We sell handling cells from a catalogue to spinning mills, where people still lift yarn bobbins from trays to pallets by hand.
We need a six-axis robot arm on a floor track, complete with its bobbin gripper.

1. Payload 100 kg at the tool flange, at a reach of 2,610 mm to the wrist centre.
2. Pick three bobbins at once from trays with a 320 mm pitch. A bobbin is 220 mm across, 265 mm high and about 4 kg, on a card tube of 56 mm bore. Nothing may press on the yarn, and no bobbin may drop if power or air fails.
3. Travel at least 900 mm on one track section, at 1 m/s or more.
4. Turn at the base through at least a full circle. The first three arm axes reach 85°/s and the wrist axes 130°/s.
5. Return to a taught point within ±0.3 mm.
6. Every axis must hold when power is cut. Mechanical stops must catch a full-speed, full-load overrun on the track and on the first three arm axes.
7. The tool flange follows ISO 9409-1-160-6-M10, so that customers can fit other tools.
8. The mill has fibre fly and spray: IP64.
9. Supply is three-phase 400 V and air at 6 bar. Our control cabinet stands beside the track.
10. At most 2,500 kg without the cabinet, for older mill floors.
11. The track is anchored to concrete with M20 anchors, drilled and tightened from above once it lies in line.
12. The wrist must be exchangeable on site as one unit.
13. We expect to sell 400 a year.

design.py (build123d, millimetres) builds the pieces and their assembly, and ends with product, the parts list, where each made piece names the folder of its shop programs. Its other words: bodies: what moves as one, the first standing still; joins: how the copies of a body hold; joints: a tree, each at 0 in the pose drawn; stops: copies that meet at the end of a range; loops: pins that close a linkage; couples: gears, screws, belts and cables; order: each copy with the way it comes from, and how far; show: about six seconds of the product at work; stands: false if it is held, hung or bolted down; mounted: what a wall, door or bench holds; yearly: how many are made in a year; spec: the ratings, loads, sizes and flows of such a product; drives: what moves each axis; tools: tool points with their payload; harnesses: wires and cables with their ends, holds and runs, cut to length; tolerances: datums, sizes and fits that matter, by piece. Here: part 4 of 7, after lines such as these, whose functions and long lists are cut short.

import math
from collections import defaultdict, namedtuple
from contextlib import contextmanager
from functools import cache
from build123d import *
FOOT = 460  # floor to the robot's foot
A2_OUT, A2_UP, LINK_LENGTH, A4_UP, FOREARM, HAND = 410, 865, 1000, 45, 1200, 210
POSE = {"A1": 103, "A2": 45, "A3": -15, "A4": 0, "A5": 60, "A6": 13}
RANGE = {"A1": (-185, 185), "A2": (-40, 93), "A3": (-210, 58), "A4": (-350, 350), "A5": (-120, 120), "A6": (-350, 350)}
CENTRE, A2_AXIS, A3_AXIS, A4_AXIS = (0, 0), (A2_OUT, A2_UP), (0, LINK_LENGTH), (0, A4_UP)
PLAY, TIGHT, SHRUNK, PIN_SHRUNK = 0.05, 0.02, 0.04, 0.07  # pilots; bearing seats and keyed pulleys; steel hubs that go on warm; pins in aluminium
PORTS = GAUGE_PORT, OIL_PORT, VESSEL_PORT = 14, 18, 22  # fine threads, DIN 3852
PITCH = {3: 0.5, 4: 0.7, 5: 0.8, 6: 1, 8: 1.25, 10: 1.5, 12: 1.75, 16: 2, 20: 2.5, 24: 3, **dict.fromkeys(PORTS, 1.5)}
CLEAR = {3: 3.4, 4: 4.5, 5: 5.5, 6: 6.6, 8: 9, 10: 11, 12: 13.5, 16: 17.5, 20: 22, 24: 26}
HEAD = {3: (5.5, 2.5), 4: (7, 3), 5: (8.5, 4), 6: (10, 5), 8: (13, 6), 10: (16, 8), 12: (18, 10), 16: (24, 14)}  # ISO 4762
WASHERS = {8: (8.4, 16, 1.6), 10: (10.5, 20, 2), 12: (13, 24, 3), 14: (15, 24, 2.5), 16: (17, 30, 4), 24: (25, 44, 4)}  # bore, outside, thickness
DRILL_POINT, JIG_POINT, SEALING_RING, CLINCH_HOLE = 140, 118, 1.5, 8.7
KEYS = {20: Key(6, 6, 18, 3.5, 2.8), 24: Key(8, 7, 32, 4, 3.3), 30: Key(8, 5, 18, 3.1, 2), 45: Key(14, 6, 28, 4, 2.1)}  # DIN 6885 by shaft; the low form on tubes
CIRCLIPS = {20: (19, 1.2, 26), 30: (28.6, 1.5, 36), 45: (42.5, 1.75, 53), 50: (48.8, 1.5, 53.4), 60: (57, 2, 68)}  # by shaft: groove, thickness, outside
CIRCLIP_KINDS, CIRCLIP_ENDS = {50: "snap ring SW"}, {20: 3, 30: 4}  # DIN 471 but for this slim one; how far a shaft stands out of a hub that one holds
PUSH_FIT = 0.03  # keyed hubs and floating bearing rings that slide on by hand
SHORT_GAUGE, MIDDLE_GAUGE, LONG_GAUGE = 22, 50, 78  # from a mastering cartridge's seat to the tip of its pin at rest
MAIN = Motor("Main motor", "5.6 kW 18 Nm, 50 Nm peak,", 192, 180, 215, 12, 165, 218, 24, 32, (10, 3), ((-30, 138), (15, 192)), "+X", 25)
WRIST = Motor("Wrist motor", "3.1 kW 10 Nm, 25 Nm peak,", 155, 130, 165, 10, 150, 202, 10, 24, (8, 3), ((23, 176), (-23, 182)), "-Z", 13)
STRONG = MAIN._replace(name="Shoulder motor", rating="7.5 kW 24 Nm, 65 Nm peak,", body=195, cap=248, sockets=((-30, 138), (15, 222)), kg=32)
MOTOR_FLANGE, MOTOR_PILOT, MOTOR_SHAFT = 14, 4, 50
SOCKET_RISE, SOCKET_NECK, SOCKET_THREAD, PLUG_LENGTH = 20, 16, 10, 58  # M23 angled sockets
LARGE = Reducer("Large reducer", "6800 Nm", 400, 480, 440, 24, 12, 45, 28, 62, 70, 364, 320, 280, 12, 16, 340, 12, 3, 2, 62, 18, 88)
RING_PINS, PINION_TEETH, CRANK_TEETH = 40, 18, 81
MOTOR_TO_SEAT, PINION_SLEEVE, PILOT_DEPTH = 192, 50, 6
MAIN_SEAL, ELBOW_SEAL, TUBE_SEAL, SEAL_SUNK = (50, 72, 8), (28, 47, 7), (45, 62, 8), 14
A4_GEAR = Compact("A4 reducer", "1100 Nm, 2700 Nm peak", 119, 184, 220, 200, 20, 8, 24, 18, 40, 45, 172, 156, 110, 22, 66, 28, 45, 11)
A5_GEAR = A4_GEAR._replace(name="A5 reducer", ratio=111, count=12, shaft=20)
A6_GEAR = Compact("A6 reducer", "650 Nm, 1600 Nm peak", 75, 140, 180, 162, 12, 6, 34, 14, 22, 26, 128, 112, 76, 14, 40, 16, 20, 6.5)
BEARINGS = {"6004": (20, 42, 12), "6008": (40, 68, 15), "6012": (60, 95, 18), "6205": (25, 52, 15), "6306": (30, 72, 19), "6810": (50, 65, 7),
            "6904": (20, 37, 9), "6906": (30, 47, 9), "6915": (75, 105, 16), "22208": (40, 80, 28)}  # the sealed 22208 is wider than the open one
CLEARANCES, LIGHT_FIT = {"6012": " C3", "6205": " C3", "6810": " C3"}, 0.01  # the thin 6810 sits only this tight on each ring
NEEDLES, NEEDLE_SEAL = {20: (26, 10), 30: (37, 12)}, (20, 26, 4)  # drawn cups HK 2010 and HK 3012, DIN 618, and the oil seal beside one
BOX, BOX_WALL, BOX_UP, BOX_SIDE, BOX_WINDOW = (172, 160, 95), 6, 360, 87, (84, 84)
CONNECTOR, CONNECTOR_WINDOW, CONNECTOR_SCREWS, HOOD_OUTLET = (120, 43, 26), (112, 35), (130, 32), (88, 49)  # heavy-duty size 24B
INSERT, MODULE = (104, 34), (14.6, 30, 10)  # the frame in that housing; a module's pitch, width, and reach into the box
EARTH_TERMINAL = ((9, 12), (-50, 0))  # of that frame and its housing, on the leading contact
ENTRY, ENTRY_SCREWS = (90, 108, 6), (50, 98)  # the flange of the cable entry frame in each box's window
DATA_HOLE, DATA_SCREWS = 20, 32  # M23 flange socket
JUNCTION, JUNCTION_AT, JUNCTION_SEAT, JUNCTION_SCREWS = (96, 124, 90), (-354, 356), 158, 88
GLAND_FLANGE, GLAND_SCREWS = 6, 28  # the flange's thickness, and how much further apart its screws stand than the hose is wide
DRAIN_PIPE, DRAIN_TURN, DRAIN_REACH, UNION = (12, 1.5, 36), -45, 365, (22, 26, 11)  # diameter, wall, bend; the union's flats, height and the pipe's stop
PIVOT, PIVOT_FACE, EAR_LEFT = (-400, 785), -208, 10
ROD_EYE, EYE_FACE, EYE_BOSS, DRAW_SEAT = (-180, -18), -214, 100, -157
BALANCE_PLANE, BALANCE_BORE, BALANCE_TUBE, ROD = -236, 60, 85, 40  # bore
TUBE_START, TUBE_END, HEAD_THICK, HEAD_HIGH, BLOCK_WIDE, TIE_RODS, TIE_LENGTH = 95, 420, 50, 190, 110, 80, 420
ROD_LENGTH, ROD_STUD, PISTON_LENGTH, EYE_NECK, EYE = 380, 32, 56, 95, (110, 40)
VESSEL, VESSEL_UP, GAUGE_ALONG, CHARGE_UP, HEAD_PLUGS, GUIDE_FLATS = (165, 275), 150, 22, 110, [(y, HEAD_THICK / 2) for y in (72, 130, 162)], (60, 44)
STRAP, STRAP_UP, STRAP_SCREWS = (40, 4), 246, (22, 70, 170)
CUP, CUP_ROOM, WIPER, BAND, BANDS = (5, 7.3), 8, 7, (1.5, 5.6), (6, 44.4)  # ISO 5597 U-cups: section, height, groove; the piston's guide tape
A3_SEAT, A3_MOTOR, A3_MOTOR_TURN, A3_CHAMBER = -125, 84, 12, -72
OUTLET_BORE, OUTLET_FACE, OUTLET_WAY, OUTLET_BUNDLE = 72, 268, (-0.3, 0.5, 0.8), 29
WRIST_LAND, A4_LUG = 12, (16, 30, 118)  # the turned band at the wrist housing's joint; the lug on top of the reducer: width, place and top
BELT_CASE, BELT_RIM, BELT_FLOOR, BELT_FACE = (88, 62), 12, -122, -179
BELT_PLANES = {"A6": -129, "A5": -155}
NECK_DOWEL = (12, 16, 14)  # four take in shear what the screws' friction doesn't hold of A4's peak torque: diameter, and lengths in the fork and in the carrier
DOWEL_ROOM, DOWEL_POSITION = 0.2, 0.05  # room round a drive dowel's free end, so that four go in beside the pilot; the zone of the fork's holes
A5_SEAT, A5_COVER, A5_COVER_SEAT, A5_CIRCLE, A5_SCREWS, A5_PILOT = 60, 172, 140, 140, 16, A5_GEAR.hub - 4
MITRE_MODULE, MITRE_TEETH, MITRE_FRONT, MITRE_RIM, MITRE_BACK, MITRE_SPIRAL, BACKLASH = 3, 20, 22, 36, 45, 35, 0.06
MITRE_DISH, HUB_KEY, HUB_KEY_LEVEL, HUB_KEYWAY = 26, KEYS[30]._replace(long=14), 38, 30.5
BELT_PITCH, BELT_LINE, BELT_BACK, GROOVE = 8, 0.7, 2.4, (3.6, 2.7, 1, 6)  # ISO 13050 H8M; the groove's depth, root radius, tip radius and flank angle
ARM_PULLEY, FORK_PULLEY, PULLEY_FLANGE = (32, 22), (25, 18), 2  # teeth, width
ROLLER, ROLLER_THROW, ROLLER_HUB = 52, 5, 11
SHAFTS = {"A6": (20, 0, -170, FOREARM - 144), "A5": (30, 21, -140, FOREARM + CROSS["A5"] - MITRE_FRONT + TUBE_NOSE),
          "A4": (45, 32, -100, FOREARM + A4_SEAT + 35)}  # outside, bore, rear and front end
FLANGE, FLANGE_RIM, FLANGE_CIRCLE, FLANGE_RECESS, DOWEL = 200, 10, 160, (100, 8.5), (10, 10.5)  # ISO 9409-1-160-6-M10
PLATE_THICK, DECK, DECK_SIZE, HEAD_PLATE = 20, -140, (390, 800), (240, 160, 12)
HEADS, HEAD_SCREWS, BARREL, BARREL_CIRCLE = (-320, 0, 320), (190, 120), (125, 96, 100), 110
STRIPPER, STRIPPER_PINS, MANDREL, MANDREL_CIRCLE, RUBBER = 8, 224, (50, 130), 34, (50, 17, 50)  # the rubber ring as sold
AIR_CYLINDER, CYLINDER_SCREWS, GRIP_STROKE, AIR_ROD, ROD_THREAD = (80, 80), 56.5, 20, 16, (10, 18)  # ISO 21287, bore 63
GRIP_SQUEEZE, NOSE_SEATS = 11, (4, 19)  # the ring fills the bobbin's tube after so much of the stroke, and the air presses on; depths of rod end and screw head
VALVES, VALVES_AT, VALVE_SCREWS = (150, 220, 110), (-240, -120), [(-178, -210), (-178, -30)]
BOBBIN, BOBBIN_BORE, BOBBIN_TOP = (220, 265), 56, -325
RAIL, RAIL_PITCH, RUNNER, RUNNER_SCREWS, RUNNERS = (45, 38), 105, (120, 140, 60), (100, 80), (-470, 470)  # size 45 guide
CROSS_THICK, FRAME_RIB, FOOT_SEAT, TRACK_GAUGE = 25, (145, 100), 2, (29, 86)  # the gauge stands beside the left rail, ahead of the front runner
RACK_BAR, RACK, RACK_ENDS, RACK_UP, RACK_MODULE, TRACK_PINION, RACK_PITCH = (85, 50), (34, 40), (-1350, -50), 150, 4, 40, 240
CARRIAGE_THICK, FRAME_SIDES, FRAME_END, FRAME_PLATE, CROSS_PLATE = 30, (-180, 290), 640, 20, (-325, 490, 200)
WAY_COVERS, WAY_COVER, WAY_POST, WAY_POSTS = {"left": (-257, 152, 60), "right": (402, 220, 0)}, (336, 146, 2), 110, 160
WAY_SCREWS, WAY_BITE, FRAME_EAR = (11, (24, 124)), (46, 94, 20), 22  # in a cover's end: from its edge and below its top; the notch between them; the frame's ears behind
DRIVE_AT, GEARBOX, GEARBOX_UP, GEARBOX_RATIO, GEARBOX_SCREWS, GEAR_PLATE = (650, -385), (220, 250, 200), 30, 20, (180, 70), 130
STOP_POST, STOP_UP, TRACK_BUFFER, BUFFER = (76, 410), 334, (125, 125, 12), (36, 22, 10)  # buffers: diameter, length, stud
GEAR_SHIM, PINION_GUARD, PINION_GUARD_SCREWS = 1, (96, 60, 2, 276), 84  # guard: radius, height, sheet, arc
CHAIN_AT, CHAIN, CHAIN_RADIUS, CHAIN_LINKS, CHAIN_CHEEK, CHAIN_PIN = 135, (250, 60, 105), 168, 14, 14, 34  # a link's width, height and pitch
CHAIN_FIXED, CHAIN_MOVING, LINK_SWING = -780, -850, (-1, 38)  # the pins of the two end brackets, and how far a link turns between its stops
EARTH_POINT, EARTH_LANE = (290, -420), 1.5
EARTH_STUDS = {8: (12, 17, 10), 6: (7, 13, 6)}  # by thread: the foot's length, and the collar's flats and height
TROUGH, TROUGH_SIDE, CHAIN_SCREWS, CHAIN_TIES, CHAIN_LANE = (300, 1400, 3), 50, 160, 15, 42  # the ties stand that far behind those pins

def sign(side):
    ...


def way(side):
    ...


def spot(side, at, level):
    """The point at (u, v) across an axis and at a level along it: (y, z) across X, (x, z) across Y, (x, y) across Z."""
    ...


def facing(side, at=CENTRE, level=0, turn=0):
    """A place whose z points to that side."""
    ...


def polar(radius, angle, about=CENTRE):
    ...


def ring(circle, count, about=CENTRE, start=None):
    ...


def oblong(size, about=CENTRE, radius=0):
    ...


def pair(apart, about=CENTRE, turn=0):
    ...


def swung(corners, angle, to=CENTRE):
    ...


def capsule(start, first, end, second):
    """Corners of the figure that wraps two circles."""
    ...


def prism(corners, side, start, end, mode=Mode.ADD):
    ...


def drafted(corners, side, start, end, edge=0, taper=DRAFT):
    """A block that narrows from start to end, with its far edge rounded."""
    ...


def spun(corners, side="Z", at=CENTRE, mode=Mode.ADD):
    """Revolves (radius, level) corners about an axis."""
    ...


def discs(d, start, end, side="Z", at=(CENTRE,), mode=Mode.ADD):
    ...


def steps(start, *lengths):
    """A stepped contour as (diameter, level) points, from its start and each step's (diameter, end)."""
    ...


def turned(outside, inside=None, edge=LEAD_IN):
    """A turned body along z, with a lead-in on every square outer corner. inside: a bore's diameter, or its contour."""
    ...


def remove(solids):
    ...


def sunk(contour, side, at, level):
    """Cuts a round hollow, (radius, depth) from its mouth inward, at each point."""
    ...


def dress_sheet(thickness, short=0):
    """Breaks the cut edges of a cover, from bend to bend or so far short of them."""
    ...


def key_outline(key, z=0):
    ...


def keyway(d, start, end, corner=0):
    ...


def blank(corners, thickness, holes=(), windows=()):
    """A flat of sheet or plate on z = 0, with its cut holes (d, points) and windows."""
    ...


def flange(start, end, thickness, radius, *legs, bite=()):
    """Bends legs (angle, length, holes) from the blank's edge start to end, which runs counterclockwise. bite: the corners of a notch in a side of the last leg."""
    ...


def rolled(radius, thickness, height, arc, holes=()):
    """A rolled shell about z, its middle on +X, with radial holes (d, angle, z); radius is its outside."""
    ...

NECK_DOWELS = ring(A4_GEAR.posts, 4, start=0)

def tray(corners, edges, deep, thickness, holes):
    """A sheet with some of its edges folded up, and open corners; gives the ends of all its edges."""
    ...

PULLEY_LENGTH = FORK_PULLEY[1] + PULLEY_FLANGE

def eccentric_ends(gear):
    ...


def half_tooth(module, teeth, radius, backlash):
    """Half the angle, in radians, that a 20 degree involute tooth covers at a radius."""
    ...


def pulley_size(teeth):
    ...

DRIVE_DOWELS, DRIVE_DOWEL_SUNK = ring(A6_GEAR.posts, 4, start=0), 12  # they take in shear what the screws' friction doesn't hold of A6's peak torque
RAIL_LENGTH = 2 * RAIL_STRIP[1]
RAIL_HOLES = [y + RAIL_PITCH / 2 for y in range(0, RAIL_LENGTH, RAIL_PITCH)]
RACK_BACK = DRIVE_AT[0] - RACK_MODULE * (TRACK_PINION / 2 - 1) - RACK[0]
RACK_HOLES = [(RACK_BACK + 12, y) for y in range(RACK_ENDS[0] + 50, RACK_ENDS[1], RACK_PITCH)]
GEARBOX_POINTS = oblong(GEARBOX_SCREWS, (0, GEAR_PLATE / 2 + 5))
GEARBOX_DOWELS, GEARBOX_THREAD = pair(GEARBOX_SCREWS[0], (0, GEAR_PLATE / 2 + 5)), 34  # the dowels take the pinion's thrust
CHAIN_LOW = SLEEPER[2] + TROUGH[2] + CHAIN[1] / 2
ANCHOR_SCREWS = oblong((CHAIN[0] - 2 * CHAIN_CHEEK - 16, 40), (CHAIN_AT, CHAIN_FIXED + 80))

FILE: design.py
def make_gear_shim():
    with BuildPart() as shim:  # chosen at fitting, to set the pinion's backlash
        blank(oblong((GEARBOX[1] - 20, GEAR_PLATE), (0, FOOT_SEAT + GEAR_PLATE / 2)), GEAR_SHIM, [(16.4, GEARBOX_POINTS + GEARBOX_DOWELS)])
    return shim.part


def make_pinion_guard():
    radius, high, thick, arc = PINION_GUARD
    with BuildPart() as guard:
        rolled(radius, thick, high, arc)
    return guard.part


def make_pinion_lid():
    radius, _, thick, _ = PINION_GUARD
    edge = 10 - radius
    with BuildPart() as lid:
        blank([(edge, -radius, 30), (radius, -radius, radius - 1), (radius, radius, radius - 1), (edge, radius, 30)], thick,
              [(68, [CENTRE]), (CLEAR[6], ring(PINION_GUARD_SCREWS, 4))])
    return lid.part


def make_gusset():
    with BuildPart() as gusset:
        blank([(-190, 0), (0, 0), (0, GEAR_PLATE), (-16, GEAR_PLATE), (-190, 16)], FRAME_PLATE)
    return gusset.part


def way_cover(side):
    """Lies over a runner block, open toward +x."""
    (_, wide, corner), (length, deep, thick) = WAY_COVERS[side], WAY_COVER
    (x, y), (inset, drops), (upper, lower, bite) = (wide / 2, length / 2), WAY_SCREWS, WAY_BITE
    outer = [(corner / 2 - x, y), (-x, y - corner), (-x, corner - y), (corner / 2 - x, -y)] if corner else [(-x, y), (-x, -y)]
    with BuildPart() as cover:
        edges = tray([(x, y), *outer, (x, -y)], range(1, len(outer)), deep, thick, [(CLEAR[8], pair(WAY_POSTS, turn=90))])
        for (start, end), k in ((edges[0], -1), (edges[-2], 1)):
            edge, middle = k * math.dist(start, end) / 2, (start[0] + end[0]) / 2
            holes = (CLEAR[6], [(drop - 2 * thick, k * (x - inset - middle)) for drop in drops])
            flange(start, end, thick, thick, (90, deep - 2 * thick, holes), bite=[(upper, edge), (upper, edge - k * bite), (lower, edge - k * bite), (lower, edge)])
        dress_sheet(thick)
    return cover.part


def make_left_way_cover():
    return way_cover("left")


def make_right_way_cover():
    return way_cover("right")


# ======== Bought parts ========


def hexagon(across):
    return ring(across / math.cos(math.radians(30)), 6, start=0)


def gear_outline(module, teeth, backlash=0.15):
    pitch = module * teeth / 2
    flank = [(r, math.degrees(half_tooth(module, teeth, r, backlash))) for r in (pitch - 1.25 * module, pitch - 0.4 * module, pitch + 0.2 * module, pitch + module)]
    flank = flank if teeth < 30 else flank[::3]
    return [polar(r, 360 * k / teeth + a) for k in range(teeth) for r, a in [(r, -a) for r, a in flank] + flank[::-1]]


def mitre_gap():
    """The tooth gap over +X, on the sphere about the apex that passes through the pitch circle."""
    pitch, teeth = MITRE_MODULE * MITRE_TEETH / 2, MITRE_TEETH * math.sqrt(2)
    flank = []
    for height in (-1.25, -0.8, -0.4, 0, 0.55, 1.15):
        radius, rise = MITRE_MODULE * (teeth / 2 + height), MITRE_MODULE * height / math.sqrt(2)
        angle = math.sqrt(2) * (math.pi / teeth - half_tooth(MITRE_MODULE, teeth, radius, BACKLASH))
        flank.append(Vector(*polar(pitch + rise, math.degrees(angle)), pitch - rise).normalized() * pitch * math.sqrt(2))
    return flank + [Vector(p.X, -p.Y, p.Z) for p in flank[::-1]]


def make_mitre_gear(bore, hand):
    """A spiral mitre gear; z counts from its apex, and hand is 1 or -1."""
    pitch, rise = MITRE_MODULE * MITRE_TEETH / 2, MITRE_MODULE / math.sqrt(2)
    tip, twist = 2 * (pitch + rise), hand * math.degrees(math.sqrt(2) * math.tan(math.radians(MITRE_SPIRAL)))
    gap = Solid.make_loft([Wire.make_polygon([p * k for p in mitre_gap()]).rotate(Axis.Z, twist * math.log(k)) for k in (0.6, 0.7, 0.8, 0.9, 1, 1.1, 1.2)])
    toe, hollow = tip * MITRE_FRONT / (pitch - rise), bore == SHAFTS["A5"][0]
    dish = [(toe - 2 * (MITRE_DISH - MITRE_FRONT), MITRE_DISH)] * hollow
    with BuildPart() as gear:
        turned([*dish, (toe, MITRE_FRONT), (tip, pitch - rise), (2 * (2 * pitch - MITRE_RIM), MITRE_RIM), (42, MITRE_RIM), (42, MITRE_BACK)],
               bore - (TIGHT if hollow else SHRUNK), 0.3)
        remove([gap.rotate(Axis.Z, (k + 0.5) * 360 / MITRE_TEETH) for k in range(MITRE_TEETH)])
        keyway(bore, HUB_KEYWAY if hollow else MITRE_FRONT, MITRE_BACK, 0.2 * hollow)
    return gear.part


@cache
def make_ring(bore, outside, wide, start=0):
    with BuildPart() as part:
        spun([(bore / 2, start), (outside / 2, start), (outside / 2, start + wide), (bore / 2, start + wide)])
    return part.part


def make_needle_bearing(shaft, outside, wide):
    """A drawn cup, oversize until it is pressed in."""
    return make_ring(shaft + PLAY, outside + SHRUNK + TIGHT, wide)


def make_o_ring(bore, cord):
    with BuildPart() as seal:
        Torus((bore + cord) / 2, cord / 2)
    return seal.part


def make_shaft_seal(bore, outside, wide):
    """As sold: the lip is smaller than its shaft, and the coat larger than its seat."""
    lip, coat = bore / 2 - 0.3, outside / 2 + 0.15
    with BuildPart() as seal:
        spun([(lip + 1.5, 0), (coat - 0.6, 0), (coat, 1), (coat, wide), (lip + 1.5, wide), (lip, wide / 2)])
    return seal.part


def make_u_cup(bore):
    """As sold, with its lips spread; they face +z."""
    r, (wide, high) = bore / 2, CUP
    with BuildPart() as cup:
        spun([(r + 0.1, 0), (r + wide - 0.1, 0), (r + wide + 0.4, high - 1), (r + wide - 0.8, high), (r + wide / 2, high / 2), (r + 0.8, high), (r - 0.4, high - 1)])
    return cup.part


def make_guide_band():
    with BuildPart() as band:
        add(make_ring(BALANCE_BORE - 2 * BAND[0], BALANCE_BORE - PLAY, BAND[1] - 0.1, 0.05))
        prism(oblong((BALANCE_BORE, 2), (BALANCE_BORE / 2, 0)), "Z", 0, BAND[1], Mode.SUBTRACT)
    return band.part


def make_race(name, inner):
    bore, outside, wide = BEARINGS[name]
    r, gap, seat = (bore + 0.32 * (outside - bore)) / 2, 0 if inner else 0.03, (bore - 0.01 if inner else outside) / 2
    with BuildPart() as race:
        spun([(seat, 0), *((r + gap + up, wide * along) for up, along in ((0, 0), (0, 0.35), (2, 0.4), (2, 0.6), (0, 0.65), (0, 1))), (seat, wide)])
    return race.part


def shank(d, length):
    return [(0, -length), (d / 2 - 0.6, -length), (d / 2, 0.6 - length), (d / 2, 0)]


def make_screw(d, length):
    head, key = HEAD[d]
    with BuildPart() as screw:
        spun([*shank(d, length), (head / 2, 0), (head / 2, 0.9 * d), (0.44 * head, d), (0, d)])
        prism(hexagon(key), "Z", 0.45 * d, d, Mode.SUBTRACT)
    return screw.part


def make_set_screw():
    with BuildPart() as screw:
        spun([*shank(6, 12), CENTRE])
        prism(hexagon(3), "Z", -3.5, 0, Mode.SUBTRACT)
    return screw.part


def make_hexagon(d, length, across, high, bore=0):
    """A bolt, fitting or spacer: a hexagon with a shank under it. bore: the depth of a tapped hole in it."""
    with BuildPart() as part:
        prism(hexagon(across), "Z", 0, high)
        spun([*shank(d, length), CENTRE])
        if bore:
            discs(d, high - bore, high, mode=Mode.SUBTRACT)
    return part.part


def make_lock_nut(d, across, high, collar):
    with BuildPart() as nut:
        prism(hexagon(across), "Z", 0, high)
        spun([(0, high), (0.47 * across, high), (0.4 * across, collar), (0, collar)])
        discs(d, 0, collar, mode=Mode.SUBTRACT)
    return nut.part


def make_nut(d, across, high):
    with BuildPart() as nut:
        prism(hexagon(across), "Z", 0, high)
        discs(d, 0, high, mode=Mode.SUBTRACT)
    return nut.part


def make_clinch_nut():
    with BuildPart() as nut:
        turned(steps(-0.9, (CLINCH_HOLE, 0), (11, 4)), 6, 0)
    return nut.part


def port_length(d):
    return 16 if d == VESSEL_PORT else 12


def make_screw_plug(collar):
    with BuildPart() as plug:
        spun([*shank(OIL_PORT, port_length(OIL_PORT)), (11.5, 0), (11.5, collar), (0, collar)] if collar else [*shank(OIL_PORT, 10), CENTRE])
        prism(hexagon(8), "Z", collar - 6, collar, Mode.SUBTRACT)
    return plug.part


def make_pin(d, start, end):
    with BuildPart() as pin:
        spun([(0, start), (d / 2 - 1, start), (d / 2, start + 1), (d / 2, end - 1), (d / 2 - 1, end), (0, end)])
    return pin.part


def make_key(key):
    with BuildPart() as bar:
        prism(key_outline(key), "Z", 0, key.high)
    return bar.part


def make_snap_ring(inside, outside, thick):
    with BuildPart() as clip:
        add(make_ring(inside, outside, thick))
        prism(oblong((outside, outside / 10), (-outside / 2, 0)), "Z", 0, thick, Mode.SUBTRACT)
    return clip.part


def make_circlip(d):
    bottom, thick, outside = CIRCLIPS[d]
    return make_snap_ring(bottom, outside, thick)


def make_buffer(d, high, screw):
    with BuildPart() as buffer:
        spun([*shank(screw, 14), (d / 2, 0), (d / 2 - 1, high, 4), (0, high)])
    return buffer.part


def make_earth_stud(d):
    foot, across, high = EARTH_STUDS[d]
    with BuildPart() as post:
        add(make_hexagon(d, foot, across, high))
        discs(d, high, high + 2 * d)
    return post.part


def make_gauge_cartridge(reach):
    with BuildPart() as gauge:
        spun([(0, -reach), (2, 1.5 - reach), (2, -9), *shank(8, 9)[1:], (11, 0), (11, 5), (8, 5), (8, 16, 2), (0, 16)])
    return gauge.part


def make_cap(bore):
    with BuildPart() as cap:
        spun([(0, 1), (bore / 2 - 2, 1), (bore / 2 - 2, -9), (bore / 2 - 0.8, -9), (bore / 2 + 0.7, -6), (bore / 2, -6), (bore / 2 + 0.7, -3), (bore / 2, -3),
              (bore / 2, 0), (bore / 2 + 4, 0), (bore / 2 + 3, 2.5, 1), (0, 4)])
    return cap.part


def make_outlet_grommet():
    r = OUTLET_BORE / 2
    with BuildPart() as grommet:  # its eight membranes are drawn as one opening
        spun([(0, -10), (r - 0.8, -10), (r + 0.6, -7), (r, -7), (r + 0.6, -3), (r, -3), (r, 0), (r + 5, 0), (r + 4, 5, 2), (0, 5)])
        with Locations(Plane((0, 0, -2), z_dir=OUTLET_WAY)):
            discs(OUTLET_BUNDLE, -r, r, mode=Mode.SUBTRACT)
    return grommet.part


def make_hose_clamp(hose, size, apart):
    with BuildPart() as clamp:
        prism(oblong(size, radius=4), "Z", 0, size[2])
        discs(hose, -size[1], size[1], "Y", [(0, size[2] / 2)], Mode.SUBTRACT)
        discs(CLEAR[6], 0, size[2], at=pair(apart), mode=Mode.SUBTRACT)
    return clamp.part


def make_conduit_gland(hose):
    r, rim = hose / 2, (hose + GLAND_SCREWS) / 2 + 6
    with BuildPart() as gland:
        spun([(r, -14), (r + 5, -14), (r + 5.8, -12), (r + 5.8, 0), (rim, 0), (rim, GLAND_FLANGE), (r + 9, GLAND_FLANGE), (r + 8, 26, 2), (r, 26, 2)])
        discs(CLEAR[5], 0, GLAND_FLANGE, at=pair(hose + GLAND_SCREWS), mode=Mode.SUBTRACT)
    return gland.part


def make_tie_mount():
    with BuildPart() as mount:
        prism(oblong((16, 28), radius=3), "Z", 0, 9)
        prism(oblong((12, 3), (0, 4.5)), "X", -8, 8, Mode.SUBTRACT)
        spun([*shank(5, 9), CENTRE])
    return mount.part


def make_data_socket():
    with BuildPart() as socket:
        prism(oblong((28, 28), radius=3), "Z", 0, 3)
        discs(DATA_HOLE - 0.2, -8, 0)
        discs(23, 3, 8 + SOCKET_THREAD)
        discs(CLEAR[3], 0, 3, at=ring(DATA_SCREWS, 4), mode=Mode.SUBTRACT)
    return socket.part


def wrapped(wheels):
    """Corners of a belt that runs counterclockwise round wheels (centre, radius); one with a negative radius presses on its back."""
    normals = [math.degrees(math.atan2(b[1] - a[1], b[0] - a[0]) - math.acos((r - s) / math.dist(a, b))) for (a, r), (b, s) in zip(wheels, wheels[1:] + wheels)]
    quarters = [((end - start) % 360 - 360 * (r < 0)) / 4 for (_, r), start, end in zip(wheels, normals[-1:] + normals, normals)]
    return [(*polar(r / math.cos(math.radians(quarter)), end - k * quarter, at), abs(r)) for (at, r), end, quarter in zip(wheels, normals, quarters) for k in (3, 1)]


def make_belt(size, apart, *rollers):
    teeth, wide = size
    wheels = [((x, 0), pulley_size(teeth) / 2) for x in sorted((0, apart))] + [(at, -ROLLER / 2 - BELT_BACK) for at in rollers]
    with BuildPart() as belt:  # its teeth are left out
        for back, mode in ((BELT_BACK, Mode.ADD), (0, Mode.SUBTRACT)):
            prism(wrapped([(at, r + back) for at, r in wheels]), "Z", 1, wide - 1, mode)
    return belt.part


def make_tension_roller():
    wide = FORK_PULLEY[1]
    with BuildPart() as roller:  # rim, ball bearing and eccentric hub are drawn as one
        spun([CENTRE, (ROLLER / 2, 0), (ROLLER / 2, wide), (ROLLER / 2 + 4, wide), (ROLLER / 2 + 4, PULLEY_LENGTH), (0, PULLEY_LENGTH)])
        sunk([(5.5, 0), (5.5, PULLEY_LENGTH - ROLLER_HUB), (CLEAR[6] / 2, PULLEY_LENGTH - ROLLER_HUB), (CLEAR[6] / 2, PULLEY_LENGTH)], "+Z", [(-ROLLER_THROW, 0)], PULLEY_LENGTH)
    return roller.part


def roller_stand(axis):
    return BELT_FLOOR + PULLEY_FLANGE - BELT_PLANES[axis]


# ---- Servomotor: z = 0 is the flange's face, and the shaft points to -z


def motor_outline(motor, square):
    half, notch = square / 2, motor.circle / math.sqrt(8) - motor.screw - 1
    return [p for k in range(4) for p in swung([(half, notch - 8, 4), (notch + 8, notch, 4), (notch, notch, 4), (notch, notch + 8, 4), (notch - 8, half, 4)], 90 * k)]


def socket_places(motor):
    """The mouths of the power and the resolver socket."""
    return [Pos(x, motor.square / 2 + SOCKET_RISE, z) * facing(motor.plug_way, level=sign(motor.plug_way) * SOCKET_NECK) for x, z in motor.sockets]


def motor_socket(motor, k):
    discs(28, motor.square / 2 - 14, motor.square / 2 + SOCKET_RISE + 15, "Y", [motor.sockets[k]])
    with Locations(socket_places(motor)[k]):
        discs(26, -SOCKET_NECK, 0)
        discs(23, 0, SOCKET_THREAD)


def make_motor_housing(motor):
    with BuildPart() as housing:
        prism(oblong((motor.square, motor.square), radius=20), "Z", 0, MOTOR_FLANGE)
        prism(motor_outline(motor, motor.square), "Z", MOTOR_FLANGE, motor.body)
        discs(motor.pilot - PLAY, -MOTOR_PILOT, 0)
        if motor.sockets[0][1] < motor.body:
            motor_socket(motor, 0)
        spun([(0, -5), (motor.shaft / 2 + 1, -5), (motor.shaft / 2 + 1, 6), (motor.shaft / 2 + 20, 6), (motor.shaft / 2 + 20, 22), (0.4 * motor.square, 22),
              (0.4 * motor.square, motor.body), (0, motor.body)], mode=Mode.SUBTRACT)
        discs(CLEAR[motor.screw], 0, MOTOR_FLANGE, at=ring(motor.circle, 4), mode=Mode.SUBTRACT)
    return housing.part


def make_motor_cap(motor):
    half, corner = motor.square / 2 - 10, motor.square / 5
    with BuildPart() as cap:
        prism(motor_outline(motor, motor.square - 2), "Z", motor.body, motor.body + 10)
        add(drafted([p for k in range(4) for p in swung([(half, corner, 8), (corner, half, 8)], 90 * k)], "Z", motor.body + 10, motor.cap, 4))
        spun([(0, motor.cap), (23, motor.cap), (21, motor.cap + motor.knob, 5), (0, motor.cap + motor.knob)])
        for k in (0, 1):
            if motor.sockets[k][1] > motor.body:
                motor_socket(motor, k)
        spun([(0, motor.body), (motor.shaft / 2 + 20, motor.body), (motor.shaft / 2 + 20, motor.cap - 6), (0, motor.cap - 6)], mode=Mode.SUBTRACT)
        discs(9, motor.cap - 4, motor.cap, at=ring(1.75 * half, 4), mode=Mode.SUBTRACT)
    return cap.part


def make_motor_rotor(motor):
    r, (wide, proud) = motor.shaft / 2, motor.key
    with BuildPart() as rotor:
        spun([*shank(motor.shaft, MOTOR_SHAFT)[:3], (r, 22), (r + 4, 22), (r + 4, 36), (0.24 * motor.square, 36), (0.24 * motor.square, motor.body - 52),
              (r + 4, motor.body - 52), (r + 4, motor.body - PLAY), (r, motor.body - PLAY), (r, motor.cap - 9), (0, motor.cap - 9)])
        prism(oblong((wide, 32), (0, 22 - MOTOR_SHAFT), wide / 2), "X", r - 3, r + proud)
        discs(8, -MOTOR_SHAFT, 22 - MOTOR_SHAFT, mode=Mode.SUBTRACT)
    return rotor.part


def make_motor_stator(motor):
    inner, outer, end = 0.24 * motor.square + 0.8, 0.4 * motor.square, motor.body - 52
    with BuildPart() as stator:
        spun([(inner, 36), (inner + 3, 36), (inner + 3, 25, 5), (outer - 5, 25, 5), (outer - 5, 36), (outer, 36), (outer, end), (outer - 5, end),
              (outer - 5, end + 11, 5), (inner + 3, end + 11, 5), (inner + 3, end), (inner, end)])
    return stator.part


def make_motor_brake(motor):
    return make_ring(motor.shaft + 8.6, 0.7 * motor.square, 36, motor.body - 36)


def make_motor_resolver(motor):
    return make_ring(motor.shaft + 0.6, motor.shaft + 40, 20, motor.cap - 30)


def make_motor_bearing(motor):
    return make_ring(motor.shaft + 0.06, motor.shaft + 40, 16)


def make_round_plug():
    with BuildPart() as plug:
        spun([(11.5, 0), (14, 0), (14, 18), (12.5, 18), (12.5, 44), (9, 46), (9, PLUG_LENGTH, 2), (0, PLUG_LENGTH), (0, SOCKET_THREAD + 2), (11.5, SOCKET_THREAD + 2)])
    return plug.part


# ---- Two-stage cycloidal reducer


def disc_levels(gear):
    first = gear.disc + 7 - gear.spigot
    return first, first + gear.disc + 1, first + 2 * gear.disc + 2


def crank_points(gear, start=0):
    return ring(gear.module * (PINION_TEETH + CRANK_TEETH), 3, start=start)


def make_reducer_case(gear):
    with BuildPart() as case:
        r = gear.body / 2 - PLAY / 2
        spun([(gear.bore / 2, -gear.spigot), (r - 1, -gear.spigot), (r, 1 - gear.spigot), (r, 0), (gear.flange / 2, 0), (gear.flange / 2, gear.thick, 1.5),
              (r, gear.thick), (r, gear.nose), (gear.bore / 2, gear.nose)])
        if gear is A4_GEAR:
            wide, at, top = A4_LUG
            prism(oblong((wide - 2, 18), (0, gear.circle / 2 - 1)), "Z", gear.thick, at)
            spun([(0, r - 2), (wide / 2, r - 2), (wide / 2, top, 2), (0, top)], "Y", (0, at))
        discs(CLEAR[gear.screw], 0, gear.thick, at=ring(gear.circle, gear.count), mode=Mode.SUBTRACT)
    return case.part


def make_pin_ring(gear):
    start, _, end = disc_levels(gear)
    with BuildPart() as pins:
        add(make_ring(gear.pin_circle + 1, gear.bore, end - start + 1, start - 1))
        discs(gear.pin, start - 1, end, at=ring(gear.pin_circle, RING_PINS, start=0))
    return pins.part


def make_reducer_carrier(gear):
    start, _, end = disc_levels(gear)
    with BuildPart() as carrier:
        discs(gear.carrier - PLAY, -gear.spigot, start - 1)
        discs(gear.carrier - PLAY, end, gear.face)
        discs(gear.eye - 2 * gear.throw - 1, start - 1, end, at=crank_points(gear, 60))
        discs(gear.eye / 2 + 0.06, -gear.spigot, end + 15, at=crank_points(gear), mode=Mode.SUBTRACT)
        discs(gear.eye * 0.8, -gear.spigot, start - 1, mode=Mode.SUBTRACT)
        discs(gear.out_screw, gear.face - 30, gear.face, at=ring(gear.out_circle, gear.out_count), mode=Mode.SUBTRACT)
        if gear is LARGE:  # the drain port, and a gallery to it from the room over the seal
            discs(12, end, gear.face, mode=Mode.SUBTRACT)
            discs(OIL_PORT, gear.face - 15, gear.face, mode=Mode.SUBTRACT)
            discs(8, -gear.carrier / 2, 0, "X", [(0, gear.nose - 14)], Mode.SUBTRACT)
    return carrier.part


def make_crankshaft(gear):
    start, second, end = disc_levels(gear)
    with BuildPart() as crank:
        prism(gear_outline(gear.module, CRANK_TEETH), "Z", -gear.spigot - 14, -gear.spigot - 2)
        discs(gear.eye / 2, -gear.spigot - 2, end + 14.9)
        discs(gear.eye / 2 + 8, start - 0.9, start)
        for z, k in ((start, 1), (second, -1)):
            discs(gear.eye - 0.08, z, z + gear.disc, at=[(k * gear.throw, 0)])
    return crank.part


def make_cycloidal_disc(gear):
    """One lobe fewer than the ring has pins: the path of a pin's centre, less the pin's radius."""
    count, points = 10 * (RING_PINS - 1), []
    for k in range(count):
        turn = 360 * k / count
        centre = Vector(polar(gear.pin_circle / 2, turn)) - Vector(polar(gear.throw, RING_PINS * turn))
        outward = Vector(polar(gear.pin_circle / 2, turn)) - Vector(polar(gear.throw * RING_PINS, RING_PINS * turn))
        points.append(centre - outward.normalized() * (gear.pin / 2 + 0.15))
    with BuildPart() as disc:
        extrude(Face(Wire([Edge.make_spline(points, periodic=True)])), gear.disc, dir=(0, 0, 1))
        discs(gear.eye, 0, gear.disc, at=crank_points(gear) + crank_points(gear, 60), mode=Mode.SUBTRACT)
        discs(gear.eye * 0.8, 0, gear.disc, mode=Mode.SUBTRACT)
    return disc.part


def pinion_reach(gear):
    """From the motor's face to the pinion's end."""
    return (MOTOR_TO_SEAT if gear is LARGE else A3_MOTOR - A3_SEAT) - gear.spigot - 1


def make_input_pinion(gear):
    end, stem = -pinion_reach(gear), 40 if gear is LARGE else ELBOW_SEAL[0]
    with BuildPart() as pinion:
        prism(gear_outline(gear.module, PINION_TEETH), "Z", end, end + 16)
        spun([(0, end + 16), (stem / 2 - 1, end + 16), (stem / 2, end + 18), (stem / 2, -60), (PINION_SLEEVE / 2, -55), (PINION_SLEEVE / 2, -5), (0, -5)])
        discs(MAIN.shaft + 0.02, -MOTOR_SHAFT, 0, mode=Mode.SUBTRACT)
        prism(oblong((10, MAIN.key[0]), (MAIN.shaft / 2 + MAIN.key[1] - 4.7, 0)), "Z", -MOTOR_SHAFT, 0, Mode.SUBTRACT)
        discs(CLEAR[8], end, 0, mode=Mode.SUBTRACT)
    return pinion.part


# ---- Compact cycloidal reducer; its fine lobes are left out


def make_compact_carrier(gear):
    start, end, posts = 8 - gear.spigot, 31 - gear.spigot, ring(gear.posts, 8)
    with BuildPart() as carrier:
        discs(gear.carrier - PLAY, -gear.spigot, start)
        discs(gear.carrier - PLAY, end, gear.face)
        discs(gear.post, start, end, at=posts)
        discs(gear.hub + 0.06, 1 - gear.spigot, gear.hub_end, mode=Mode.SUBTRACT)
        discs(gear.hub - 4, -gear.spigot, gear.face, mode=Mode.SUBTRACT)
        if gear is A4_GEAR:
            discs(CLEAR[10], -gear.spigot, gear.face, at=posts, mode=Mode.SUBTRACT)
            discs(NECK_DOWEL[0] + DOWEL_ROOM, gear.face - NECK_DOWEL[2] - 1, gear.face, at=NECK_DOWELS, mode=Mode.SUBTRACT)
        else:
            d, at = (10, ring(A5_CIRCLE, A5_SCREWS)) if gear is A5_GEAR else (8, posts)
            discs(d, gear.face - 22, gear.face, at=at, mode=Mode.SUBTRACT)
        if gear is A6_GEAR:
            discs(DOWEL[0], gear.face - DRIVE_DOWEL_SUNK, gear.face, at=DRIVE_DOWELS, mode=Mode.SUBTRACT)
    return carrier.part


def make_compact_disc(gear):
    with BuildPart() as disc:
        add(make_ring(gear.hub + 0.06, gear.bore - 0.4, 11.2))
        discs(gear.post + 1, 0, 11.2, at=ring(gear.posts, 8), mode=Mode.SUBTRACT)
    return disc.part


def make_eccentric(gear):
    start, end = eccentric_ends(gear)
    with BuildPart() as eccentric:
        turned(steps(start, (gear.hub, end)), gear.shaft + PUSH_FIT)
        keyway(gear.shaft, start, end)
    return eccentric.part


# ---- Fittings


VESSEL_END = TUBE_END - SEALING_RING - TUBE_START - STRAP[1]  # the boss at its gas end reaches the guard strap

def make_accumulator():
    d, length = VESSEL
    with BuildPart() as vessel:
        add(make_hexagon(VESSEL_PORT, port_length(VESSEL_PORT), 41, 14))
        spun([(0, 14), (22, 14), (22, 20), (d / 2, 20, 58), (d / 2, length + 20, 66), (0, length + 20)])
        spun([(0, -16), (5, -16), (5, 27), (d / 2 - 7, 27, 51), (d / 2 - 7, length + 13, 59), (0, length + 13)], mode=Mode.SUBTRACT)
        discs(36, length + 15, VESSEL_END)
        discs(12, VESSEL_END - 20, VESSEL_END, mode=Mode.SUBTRACT)
    return vessel.part


def make_pressure_gauge():
    with BuildPart() as gauge:
        add(make_hexagon(GAUGE_PORT, port_length(GAUGE_PORT), 19, 8))
        spun([(0, 8), (32, 8, 3), (32, 30), (29, 30), (29, 28), (0, 28)])
    return gauge.part


def make_drain_cap():
    across, high, stop = UNION
    with BuildPart() as cap:  # body, cutting ring and nut are drawn as one
        for start, end in ((0, stop - 3), (stop, high)):
            prism(hexagon(across), "Z", start, end)
        discs(OIL_PORT, 0, high)
        discs(DRAIN_PIPE[0], stop, high, mode=Mode.SUBTRACT)
    return cap.part


def make_drain_union():
    with BuildPart() as union:
        add(make_drain_cap())
        spun([*shank(OIL_PORT, port_length(OIL_PORT)), CENTRE])
        discs(DRAIN_PIPE[0] - 2 * DRAIN_PIPE[1], -port_length(OIL_PORT), UNION[1], mode=Mode.SUBTRACT)
    return union.part


def make_charging_coupling():
    with BuildPart() as coupling:
        add(make_hexagon(OIL_PORT, port_length(OIL_PORT), 24, 10))
        spun([(0, 10), (10, 10), (10, 30, 2), (0, 30)])
    return coupling.part


SOCKET_POINTS, DATA_POINT = [(x, y) for y in (-22, 22) for x in (-26, 0, 26)], (0, -42)
POWER_CABLES, RESOLVER_CABLE = {MAIN: ("2.5", 11, 12), STRONG: ("2.5", 11, 15), WRIST: ("1.5", 9, 7)}, (0.14, 6, 0.02)  # cores in mm2, diameter, amps
MOTORS = dict(enumerate([MAIN, STRONG, MAIN] + 3 * [WRIST], 1))
# Where the cables of A1 to A6 pass each entry frame, and how thick they are
ENTRIES = {"Motor": [((x + math.copysign(6.5, y), y), POWER_CABLES[motor][1]) for (x, y), motor in zip(SOCKET_POINTS, MOTORS.values())],
           "Data": [(at, RESOLVER_CABLE[1]) for at in SOCKET_POINTS]}


def make_entry_frame(box):
    """Seals the window, grips each cable, and earths its screen all round."""
    with BuildPart() as frame:
        prism(oblong(ENTRY, radius=4), "Z", 0, ENTRY[2])
        prism(oblong((BOX_WINDOW[0] - 1, BOX_WINDOW[1] - 1), radius=12), "Z", -8, 0)
        discs(CLEAR[4], 0, ENTRY[2], at=oblong(ENTRY_SCREWS), mode=Mode.SUBTRACT)
        for at, d in ENTRIES[box]:
            discs(d, -8, ENTRY[2], at=[at], mode=Mode.SUBTRACT)
    return frame.part


def module_place(k):
    """The back of an axis's contact module, in the connector's frame."""
    across = sorted(at[0] for at, _ in ENTRIES["Motor"])
    return facing("-Z", ((across.index(ENTRIES["Motor"][k - 1][0][0]) - 2.5) * MODULE[0], 0), -MODULE[2])


def make_motor_socket():
    """The frame of six contact modules, which sits in the bulkhead housing and meets the hood's insert at its rim."""
    with BuildPart() as frame:
        prism(oblong(INSERT, radius=2), "Z", 8, CONNECTOR[2])
        for k in MOTORS:
            prism(oblong((MODULE[0] - 0.4, MODULE[1]), (module_place(k).position.X, 0)), "Z", -MODULE[2], 8)
    return frame.part


def make_connector_housing():
    long, wide, high = CONNECTOR
    with BuildPart() as housing:
        prism(oblong((long + 20, wide), radius=4), "Z", 0, 4)
        prism(oblong(CONNECTOR, radius=5), "Z", 4, high)
        for k in (-1, 1):  # the locking lever's cheeks
            prism(oblong((30, 28), (0, high - 2), 6), "Y", k * (wide / 2 - 1), k * (wide / 2 + 2))
        prism(oblong(CONNECTOR), "Z", high, 2 * high, Mode.SUBTRACT)
        prism(oblong(INSERT, radius=2), "Z", 0, high, Mode.SUBTRACT)
        prism(oblong(*EARTH_TERMINAL), "Z", -MODULE[2], 4)
        discs(CLEAR[4], 0, 4, at=oblong(CONNECTOR_SCREWS), mode=Mode.SUBTRACT)
    return housing.part


def make_motor_hood():
    start, (end, level) = CONNECTOR[2], HOOD_OUTLET
    with BuildPart() as hood:
        prism(oblong(CONNECTOR, radius=5), "Z", start, start + 12)
        add(drafted(oblong(CONNECTOR, radius=8), "Z", start + 12, start + 45, 6))
        discs(36, CONNECTOR[0] / 2 - 8, end, "X", [(0, level)])
    return hood.part


def make_junction_box():
    with BuildPart() as box:
        prism(oblong((36, JUNCTION[1] - 4), radius=8), "Z", 0, 16)
        add(drafted(oblong(JUNCTION, (-28, 0), 8), "Z", 16, JUNCTION[2], 5))
        for z in (52, 62, 72):  # grip ribs, and below them the locking lever on its studs
            prism(oblong((JUNCTION[0] + 1, JUNCTION[1] - 24), (-28, 0), 2), "Z", z, z + 4)
        prism(oblong((JUNCTION[1] - 24, 24), (0, 32), 11), "X", -30 - JUNCTION[0] / 2, JUNCTION[0] / 2 - 26)
        discs(12, -33 - JUNCTION[0] / 2, JUNCTION[0] / 2 - 23, "X", [(0, 32)])
        discs(48, 50, JUNCTION[1] / 2 + 30, "Y", [(-40, 56)])
        discs(CLEAR[6], 0, JUNCTION[2], at=pair(JUNCTION_SCREWS, turn=90), mode=Mode.SUBTRACT)
    return box.part


def make_air_cylinder():
    square, high = AIR_CYLINDER
    with BuildPart() as body:
        prism(oblong((square, square), radius=10), "Z", 0, high)
        spun([(0, 0), (8.03, 0), (8.03, 24), (31.5, 24), (31.5, 42 + GRIP_STROKE), (0, 42 + GRIP_STROKE)], mode=Mode.SUBTRACT)
        discs(CLEAR[6], 0, high, at=oblong((CYLINDER_SCREWS, CYLINDER_SCREWS)), mode=Mode.SUBTRACT)
    return body.part


STRIPPER_LEVEL = DECK - HEAD_PLATE[2] - BARREL[2] - STRIPPER
NOSE_LEVEL = STRIPPER_LEVEL - MANDREL[1] - RUBBER[2] + GRIP_SQUEEZE
ROD_END, GRIP_RANGE = NOSE_LEVEL - NOSE_SEATS[0] - DECK, [-GRIP_SQUEEZE, GRIP_STROKE - GRIP_SQUEEZE]


def make_air_piston():
    with BuildPart() as piston:
        spun([*shank(AIR_ROD, -ROD_END)[:3], (AIR_ROD / 2, 24 + GRIP_SQUEEZE), (31.45, 24 + GRIP_SQUEEZE), (31.45, 42 + GRIP_SQUEEZE), (0, 42 + GRIP_SQUEEZE)])
        discs(ROD_THREAD[0], ROD_END, ROD_END + ROD_THREAD[1], mode=Mode.SUBTRACT)
    return piston.part


def make_rubber_ring():
    d, high = BOBBIN_BORE + 0.4, RUBBER[2] - GRIP_SQUEEZE
    with BuildPart() as rubber:  # drawn squeezed, as it grips
        spun([(8.25, 0), (MANDREL[0] / 2, 0), (d / 2, 3, 4), (d / 2, high - 3, 4), (MANDREL[0] / 2, high), (8.25, high)])
    return rubber.part


def make_bobbin():
    (d, high), bore = BOBBIN, BOBBIN_BORE / 2
    with BuildPart() as bobbin:
        spun([(bore, -high), (36, -high), (36, 10 - high), (d / 2, 10 - high, 8), (d / 2, -32, 10), (36, -16), (36, 0), (bore, 0)])
    return bobbin.part


def make_valve_terminal():
    wide, length, high = VALVES
    edge, top = -DECK_SIZE[0] / 2, DECK + PLATE_THICK
    with BuildPart() as valves:
        prism(oblong((wide, length), VALVES_AT, 6), "Z", top, top + 8)
        prism(oblong((60, length - 20), (edge - 34, VALVES_AT[1]), 4), "Z", top - high, top)
        for y in range(-2, 3):
            prism(oblong((64, 26), (edge - 90, VALVES_AT[1] + 36 * y), 3), "Z", top - high + 14, top - 10)
        discs(CLEAR[8], top, top + 8, at=VALVE_SCREWS, mode=Mode.SUBTRACT)
    return valves.part


# ---- Track units


def rail_section(play=0):
    x, high = RAIL[0] / 2 + play, RAIL[1] + play
    half = [(x, 0), (x, 12), (x - 6, 18), (x - 6, 22), (x, 28), (x, high - 3), (x - 3, high)]
    return half + [(-u, v) for u, v in half[::-1]]


def make_rail():
    with BuildPart() as rail:
        prism(rail_section(), "Y", 0, RAIL_LENGTH)
        sunk([(10, 0), (10, 17), (7, 17), (7, RAIL[1])], "+Z", [(0, y) for y in RAIL_HOLES], RAIL[1])
    return rail.part


def make_runner():
    with BuildPart() as runner:
        prism(oblong((86, RUNNER[1]), radius=4), "Z", 10, RUNNER[2] - 1)
        prism(oblong((RUNNER[0], 104)), "Z", RUNNER[2] - 20, RUNNER[2])
        prism(rail_section(0.04), "Y", -RUNNER[1], RUNNER[1], Mode.SUBTRACT)
        discs(12, RUNNER[2] - 20, RUNNER[2], at=oblong(RUNNER_SCREWS), mode=Mode.SUBTRACT)
    return runner.part


def make_rack():
    pitch, tip = math.pi * RACK_MODULE, RACK_BACK + RACK[0]
    gaps = [y for k in range(-200, 200) if RACK_ENDS[0] + 6 < (y := DRIVE_AT[1] + k * pitch) < RACK_ENDS[1] - 6]
    flank = [(tip - depth * RACK_MODULE, pitch / 4 + (1 - depth) * RACK_MODULE * math.tan(math.radians(20))) for depth in (0, 2.25)]
    teeth = [(x, y + half) for y in gaps for x, half in [(x, -half) for x, half in flank] + flank[::-1]]
    with BuildPart() as rack:
        prism([(RACK_BACK, RACK_ENDS[0]), (tip, RACK_ENDS[0]), *teeth, (tip, RACK_ENDS[1]), (RACK_BACK, RACK_ENDS[1])], "Z", 0, RACK[1])
        discs(CLEAR[10], 0, RACK[1], at=RACK_HOLES, mode=Mode.SUBTRACT)
    return rack.part


PINION_LEVEL = RACK_UP + 2 - FOOT
GEARBOX_NECK = PINION_LEVEL + 50


def make_track_pinion():
    with BuildPart() as pinion:
        prism(gear_outline(RACK_MODULE, TRACK_PINION), "Z", 0, RACK[1])
        discs(55 - SHRUNK, 0, RACK[1], mode=Mode.SUBTRACT)
        prism(oblong((12, 16), (26, 0)), "Z", 0, RACK[1], Mode.SUBTRACT)
    return pinion.part


def make_gearbox():
    wide, long, high = GEARBOX
    top = GEARBOX_UP + high / 2
    with BuildPart() as box:
        prism(oblong(GEARBOX, radius=8), "Z", top - high, top)
        spun([(0, GEARBOX_NECK), (55, GEARBOX_NECK), (70, top - high), (0, top - high)])
        prism(capsule((0, -25), 74, (0, 70), 40), "Z", top, top + 12)
        discs(14, top + 12, top + 18, at=ring(124, 8, (0, -25)))
        discs(16, top - 24, top, at=oblong((wide - 44, long - 44)), mode=Mode.SUBTRACT)
        spun([(0, PINION_LEVEL), (27.53, PINION_LEVEL), (27.53, -40.1), (61, -40.1), (61, 0.1), (0, 0.1)], mode=Mode.SUBTRACT)
        spun([(0, 19.9), (30.03, 19.9), (30.03, 110.1), (20, 110.1), (20, long / 2 - 5), (MAIN.pilot / 2, long / 2 - 5), (MAIN.pilot / 2, long / 2), (0, long / 2)],
             "Y", (0, GEARBOX_UP), Mode.SUBTRACT)
        discs(MAIN.screw, long / 2 - 26, long / 2, "Y", ring(MAIN.circle, 4, (0, GEARBOX_UP)), Mode.SUBTRACT)
        discs(16, -wide / 2, GEARBOX_THREAD - wide / 2, "X", GEARBOX_POINTS, Mode.SUBTRACT)
        discs(16, -wide / 2, 22 - wide / 2, "X", GEARBOX_DOWELS, Mode.SUBTRACT)
        discs(6, GEARBOX_NECK, GEARBOX_NECK + 14, at=ring(PINION_GUARD_SCREWS, 4), mode=Mode.SUBTRACT)
    return box.part


def make_gearbox_output():
    with BuildPart() as shaft:
        spun([(0, PINION_LEVEL), (26.5, PINION_LEVEL), (27.5, PINION_LEVEL + 1), (27.5, -40), (60, -40), (60, -0.5), (0, -0.5)])
        prism(oblong((12, 16), (25.7, 0)), "Z", PINION_LEVEL + 3, PINION_LEVEL + RACK[1])
    return shaft.part


def make_gearbox_input():
    start = 20 - GEARBOX[1] / 2
    with BuildPart() as sleeve:
        discs(60, start, start + 90)
        discs(MAIN.shaft, -MOTOR_SHAFT, 0, mode=Mode.SUBTRACT)
        prism(oblong((10, MAIN.key[0]), (MAIN.shaft / 2 + MAIN.key[1] - 4.7, 0)), "Z", -MOTOR_SHAFT, 0, Mode.SUBTRACT)
    return sleeve.part


def chain_cheeks(length, pin):
    """Both cheeks from a joint at the origin, that far along y: the inner halves with their pins, or the outer halves with their bores."""
    (wide, high, _), lap = CHAIN, CHAIN_CHEEK / 2
    start, end = math.copysign(high / 2, -length), math.copysign(high / 2 + 4, length)
    inner, outer = (wide / 2 - CHAIN_CHEEK, wide / 2 - lap - 0.1) if pin else (wide / 2 - lap + 0.1, wide / 2)
    with BuildPart() as cheeks:  # their stops are left out
        for k in (-1, 1):
            prism([(start, -high / 2, high / 2), (length, -high / 2), (length, high / 2), (start, high / 2, high / 2)], "X", k * inner, k * outer)
            prism(oblong((abs(length - end), high), ((length + end) / 2, 0)), "X", k * wide / 2, k * (wide / 2 - CHAIN_CHEEK))
            discs(CHAIN_PIN - 0.2 * pin, k * inner, k * wide / 2, "X", mode=Mode.ADD if pin else Mode.SUBTRACT)
    return cheeks.part


def make_chain_link(inner):
    wide, high, pitch = CHAIN
    with BuildPart() as link:
        add([chain_cheeks(pitch / 2, inner), chain_cheeks(-pitch / 2, inner).moved(Pos(0, pitch))])
        for k in (-1, 1):
            prism(oblong((16, 6), (pitch / 2, k * (high / 2 - 4))), "X", 2 - wide / 2, wide / 2 - 2)
    return link.part


def chain_bracket(length, pin):
    """An end bracket, with the comb that the cables are tied to."""
    wide, high, _ = CHAIN
    add(chain_cheeks(length, pin))
    prism(oblong((wide - 4, 12), (0, CHAIN_TIES + 26)), "Z", 1 - high / 2, 7 - high / 2)
    for lane in (*range(-2, 3), EARTH_LANE):
        prism(oblong((10, 40), (lane * CHAIN_LANE, CHAIN_TIES + 4)), "Z", 1 - high / 2, 7 - high / 2)


def make_chain_anchor():
    wide, high, _ = CHAIN
    with BuildPart() as anchor:
        chain_bracket(115, True)
        prism(oblong((wide - 4, 70), (0, 80)), "Z", -high / 2, 3 - high / 2)
        discs(CLEAR[6], -high / 2, 0, at=swung(ANCHOR_SCREWS, 0, (-CHAIN_AT, -CHAIN_FIXED)), mode=Mode.SUBTRACT)
    return anchor.part


def make_chain_driver():
    length = -FRAME_END - CHAIN_MOVING
    with BuildPart() as driver:
        chain_bracket(length, False)
        prism(oblong((CHAIN[0], 44), (0, -42)), "Y", length - 6, length)
        discs(CLEAR[8], length - 6, length, "Y", pair(CHAIN_SCREWS, (0, -48)), Mode.SUBTRACT)
    return driver.part


def halved(too_short, low, high):
    """The value between two bounds at which a test turns false."""
    for _ in range(36):
        middle = (low + high) / 2
        low, high = (middle, high) if too_short(middle) else (low, middle)
    return low


@cache
def chain_pins(travel):
    """The (y, z) of every pin, from the anchor round the bend to the carriage."""
    def on_path(run, along):
        turn = min(max(along - run, 0) / CHAIN_RADIUS, math.pi)
        y, z = polar(CHAIN_RADIUS, -90 - math.degrees(turn), (CHAIN_FIXED - run, CHAIN_LOW + CHAIN_RADIUS))
        return y + abs(along - run - turn * CHAIN_RADIUS), z

    def pins(run):
        along, found = 0, [on_path(run, 0)]
        for _ in range(CHAIN_LINKS):
            along = halved(lambda on: math.dist(on_path(run, on), found[-1]) < CHAIN[2], along, along + 2 * CHAIN[2])
            found.append(on_path(run, along))
        return found

    return pins(halved(lambda run: pins(run)[-1][0] > CHAIN_MOVING + travel, 0, CHAIN_LINKS * CHAIN[2] - math.pi * CHAIN_RADIUS / 2))


def chain_bends(travel=0):
    """How far each link stands turned on the one before."""
    pins = chain_pins(travel)
    headings = [0] + [math.degrees(math.atan2(abs(b[1] - a[1]), a[0] - b[0])) for a, b in zip(pins, pins[1:])]
    return [second - first for first, second in zip(headings, headings[1:])]



WORLD = Location()
CARRIAGE = Pos(0, 0, FOOT)
BASE = CARRIAGE * Rot(0, 0, 90)
COLUMN = BASE * Rot(0, 0, POSE["A1"])
LINK = COLUMN * Pos(A2_OUT, 0, A2_UP) * Rot(0, POSE["A2"], 0)
ARM = LINK * Pos(0, 0, LINK_LENGTH) * Rot(0, POSE["A3"], 0)
NECK = ARM * Pos(FOREARM, 0, A4_UP)
FORK = NECK * Rot(POSE["A4"], 0, 0)
SWING = FORK * Rot(0, POSE["A5"], 0)
HAND_FACE = SWING * facing("+X", level=HAND, turn=POSE["A6"] - 90)
TOOL = HAND_FACE * Rot(180, 0, 0)
OVER = Rot(180, 0, 0)


def where(frame, *point):
    return [round(v, 4) for v in (frame * Pos(*(point or (0, 0, 0)))).position]


def toward(frame, side="+Z"):
    return [round(v, 8) for v in (frame * Pos(way(side))).position - frame.position]


BALANCE_ENDS = [(frame * Pos(spot("Y", at, BALANCE_PLANE))).position for frame, at in ((COLUMN, PIVOT), (LINK, ROD_EYE))]
BALANCE = Plane(BALANCE_ENDS[0], x_dir=toward(COLUMN, "+Y"), z_dir=BALANCE_ENDS[1] - BALANCE_ENDS[0]).location
BALANCE_SPAN = (BALANCE_ENDS[1] - BALANCE_ENDS[0]).length
PISTON_FACE = BALANCE_SPAN - EYE_NECK - ROD_LENGTH

# ======== Putting it together ========

PLACES, BODIES, BOUGHT = defaultdict(list), defaultdict(list), {}
JOINS, JOINTS, COUPLES, DRIVES, ORDER, GROUPS, PLUGS, HOLDS = [], [], [], [], [], [], {}, {}
ORANGE, BLACK, RED, YELLOW = "#e2662c paint", "#1c1e21 paint", "#c8452a paint", "#e8a21c paint"
PAINTED = ((8, 35), (8, 160), (10, 60))  # screws that are sprayed with the wrist


def copy(piece, body, place):
    PLACES[piece].append(place)
    BODIES[body].append(f"{piece}-{len(PLACES[piece])}")
    return BODIES[body][-1]


def step(names, frame, side, travel, then=None, **words):
    """then: the way on from there, where something overhangs the place."""
    moves = {"path": [[v * travel for v in toward(frame, side)], [v * 250 for v in then]]} if then else {"from": toward(frame, side), "travel": travel}
    (GROUPS[-1] if GROUPS else ORDER).append({"put": names, **moves, **words})


def put(piece, body, places, side="+Z", travel=150, join=None, **words):
    """One step: copies of a piece come from that side of their place. join: the other copy and how it is joined."""
    places = places if isinstance(places, list) else [places]
    names = [copy(piece, body, place) for place in places]
    step(names, places[0], side, travel, **words)
    JOINS.extend([name, other, join[-1]] for name in names for other in (join or ())[:-1])
    return names[0]


@contextmanager
def aside(name, frame, side, travel, **words):
    """What is put inside this is built aside, and then comes from that side as one."""
    GROUPS.append([])
    yield
    ORDER.append({"group": name, "steps": GROUPS.pop()})
    step(["@" + name], frame, side, travel, **words)


def buy(piece, name, finish=None, material=None, grams=None, **words):
    BOUGHT[piece] = {"bought": name, **{k: v for k, v in (("finish", finish), ("material", material), ("grams", grams)) if v}, **words}
    return piece


def threads(d, places, start, end, male=False, pitch=None):
    return [{"male": male, "d": d, "pitch": pitch or PITCH[d], "from": where(place, 0, 0, start), "to": where(place, 0, 0, end)} for place in places]


def stud(d, length):
    return threads(d, [WORLD], 0, -length, True)


def screws(d, length, body, frame, side, level, at=(CENTRE,), sunk_by=0, **words):
    """Class 10.9, tightened by torque, with threadlocker, which also seals those that end in oil."""
    screw = buy(f"Screw M{d}x{length}", f"ISO4762 M{d}x{length}", ORANGE if (d, length) in PAINTED else None)
    put(screw, body, [frame * facing(side, p, level) for p in at], travel=length + sunk_by + 2, **words)


def screws_on_washers(d, length, body, frame, side, level, at, **words):
    name = f"hardened washer EN 14399-6 M{d}" if d > 10 else f"ISO7089 M{d}"
    put(buy(f"Washer M{d}", name, *("blackened steel", "steel") * (d > 10)), body, [frame * facing(side, p, level) for p in at], travel=40)
    screws(d, length, body, frame, side, level + sign(side) * WASHERS[d][2], at, **words)


def hinge(name, on, moves, frame, side="+Z", **words):
    JOINTS.append({"name": name, "type": "hinge", "on": on, "moves": moves, "at": where(frame), "axis": toward(frame, side), **words})


def axis(name, on, moves, frame, side):
    # The controller's limits. Just past them A1 meets its trailing stop, and A2, A3 and A5 their buffers
    hinge(name, on, moves, frame, side, range=[end - POSE[name] for end in RANGE[name]])


def couple(follows, drive, between, **words):
    COUPLES.append({"follows": follows, "drive": drive, "between": between, **words})


def fit_bearing(name, place, side, inner, outer, travel=80):
    """inner and outer: the body and the copy that each ring is pressed to; None for a ring that floats."""
    bore, outside, wide = BEARINGS[name]
    unit = "BEARING 6004" if name == "6004" else f"{'spherical roller' if len(name) > 4 else 'ball'} bearing {name}-2RS{CLEARANCES.get(name, '')}, {bore} x {outside} x {wide}"
    grams = (outside ** 2 - bore ** 2) * wide * 0.0043
    rings = [copy(buy(f"Bearing {name} {part}", unit, "steel", "steel", round(grams * share)), body, place)
             for part, share, (body, _) in (("inner", 0.3, inner), ("outer", 0.7, outer))]
    step(rings, place, side, travel)
    JOINS.extend([race, other, "press"] for race, (_, other) in zip(rings, (inner, outer)) if other)  # on h6 shafts and tubes, a push fit with retaining compound


def fit_needles(shaft, body, place, side, tube):
    outside, wide = NEEDLES[shaft]
    put(buy(f"Needle bearing {shaft}", f"needle roller bearing {shaft} x {outside} x {wide}", "steel", "steel", shaft // 2), body, place, side, 20, (tube, "press"))


def fit_seal(size, body, place, housing, side="+Z", travel=40):
    put(buy(f"Shaft seal {size[0]}", "radial shaft seal {} x {} x {}".format(*size), "black rubber", "rubber NBR", round(size[1] * size[2] / 16)), body, place, side, travel, (housing, "press"))


def fit_keys(d, body, frame, shaft, *levels, key=None):
    key = key or KEYS[d]
    size = f"{key.wide}x{key.high}x{key.long}"
    name = buy(f"Key {size}", f"parallel key DIN 6885 A {size}", "steel", "steel", round(key.wide * key.high * key.long / 140))
    put(name, body, [frame * facing("+X", (0, z), d / 2 - key.sunk) for z in levels], travel=10, join=(shaft, "press"))  # P9 seats, drawn size on size


def fit_circlip(d, body, place, side, shaft, travel):
    name = f"{CIRCLIP_KINDS.get(d, 'circlip DIN 471')} {d} x {CIRCLIPS[d][1]}"
    put(buy(f"Circlip {d}", name, "blackened steel", "spring steel", d // 8, **({"flexible": True} if d > 20 else {})), body, place, side, travel, (shaft, "snap"))


def fit_gauge(body, place, reach=SHORT_GAUGE):
    """With the axis at its mastering position the pin stands over the notch in the other link."""
    piece = {SHORT_GAUGE: "Gauge cartridge", MIDDLE_GAUGE: "Middle gauge cartridge", LONG_GAUGE: "Long gauge cartridge"}[reach]
    put(buy(piece, f"mastering gauge cartridge M8 with cap and sprung pin {reach}", ORANGE, "steel", 25 + reach // 10, threads=stud(8, 9)), body, place, travel=reach + 2)


def fit_buffer(body, place, piece="Buffer", size=BUFFER, grams=45):
    put(buy(piece, "polyurethane stop buffer {} x {} on a steel stud M{}".format(*size), "black rubber", grams=grams, threads=stud(size[2], 14)), body, place, travel=16)


def fit_o_ring(piece, bore, cord, body, place, side="+Z", join=None):
    put(buy(piece, f"ORING {bore}x{cord}", "black rubber", "rubber NBR"), body, place, side, 30, join)


def fit_u_cup(piece, bore, body, place, seat):
    name = f"hydraulic U-cup seal ISO 5597 {bore} x {bore + 2 * CUP[0]} x {CUP[1]} with back-up ring, 400 bar"
    put(buy(piece, name, "black rubber", "rubber NBR", 7), body, place, travel=30, join=(seat, "press"))


def fit_port(piece, name, finish, grams, d, body, place, tapped_holes=()):
    """A fitting, screwed down on a copper ring."""
    put(buy(f"Sealing ring {d}", f"sealing ring DIN 7603 A for M{d}", "copper", "copper"), body, place, travel=10)
    put(buy(piece, name, finish, "steel", grams, threads=[*stud(d, port_length(d)), *tapped_holes]), body, place * Pos(0, 0, SEALING_RING), travel=port_length(d) + 2)


def fit_oil_plug(body, place):
    fit_port("Oil plug", "screw plug DIN 908 M18 x 1.5", "zinc steel", 30, OIL_PORT, body, place)
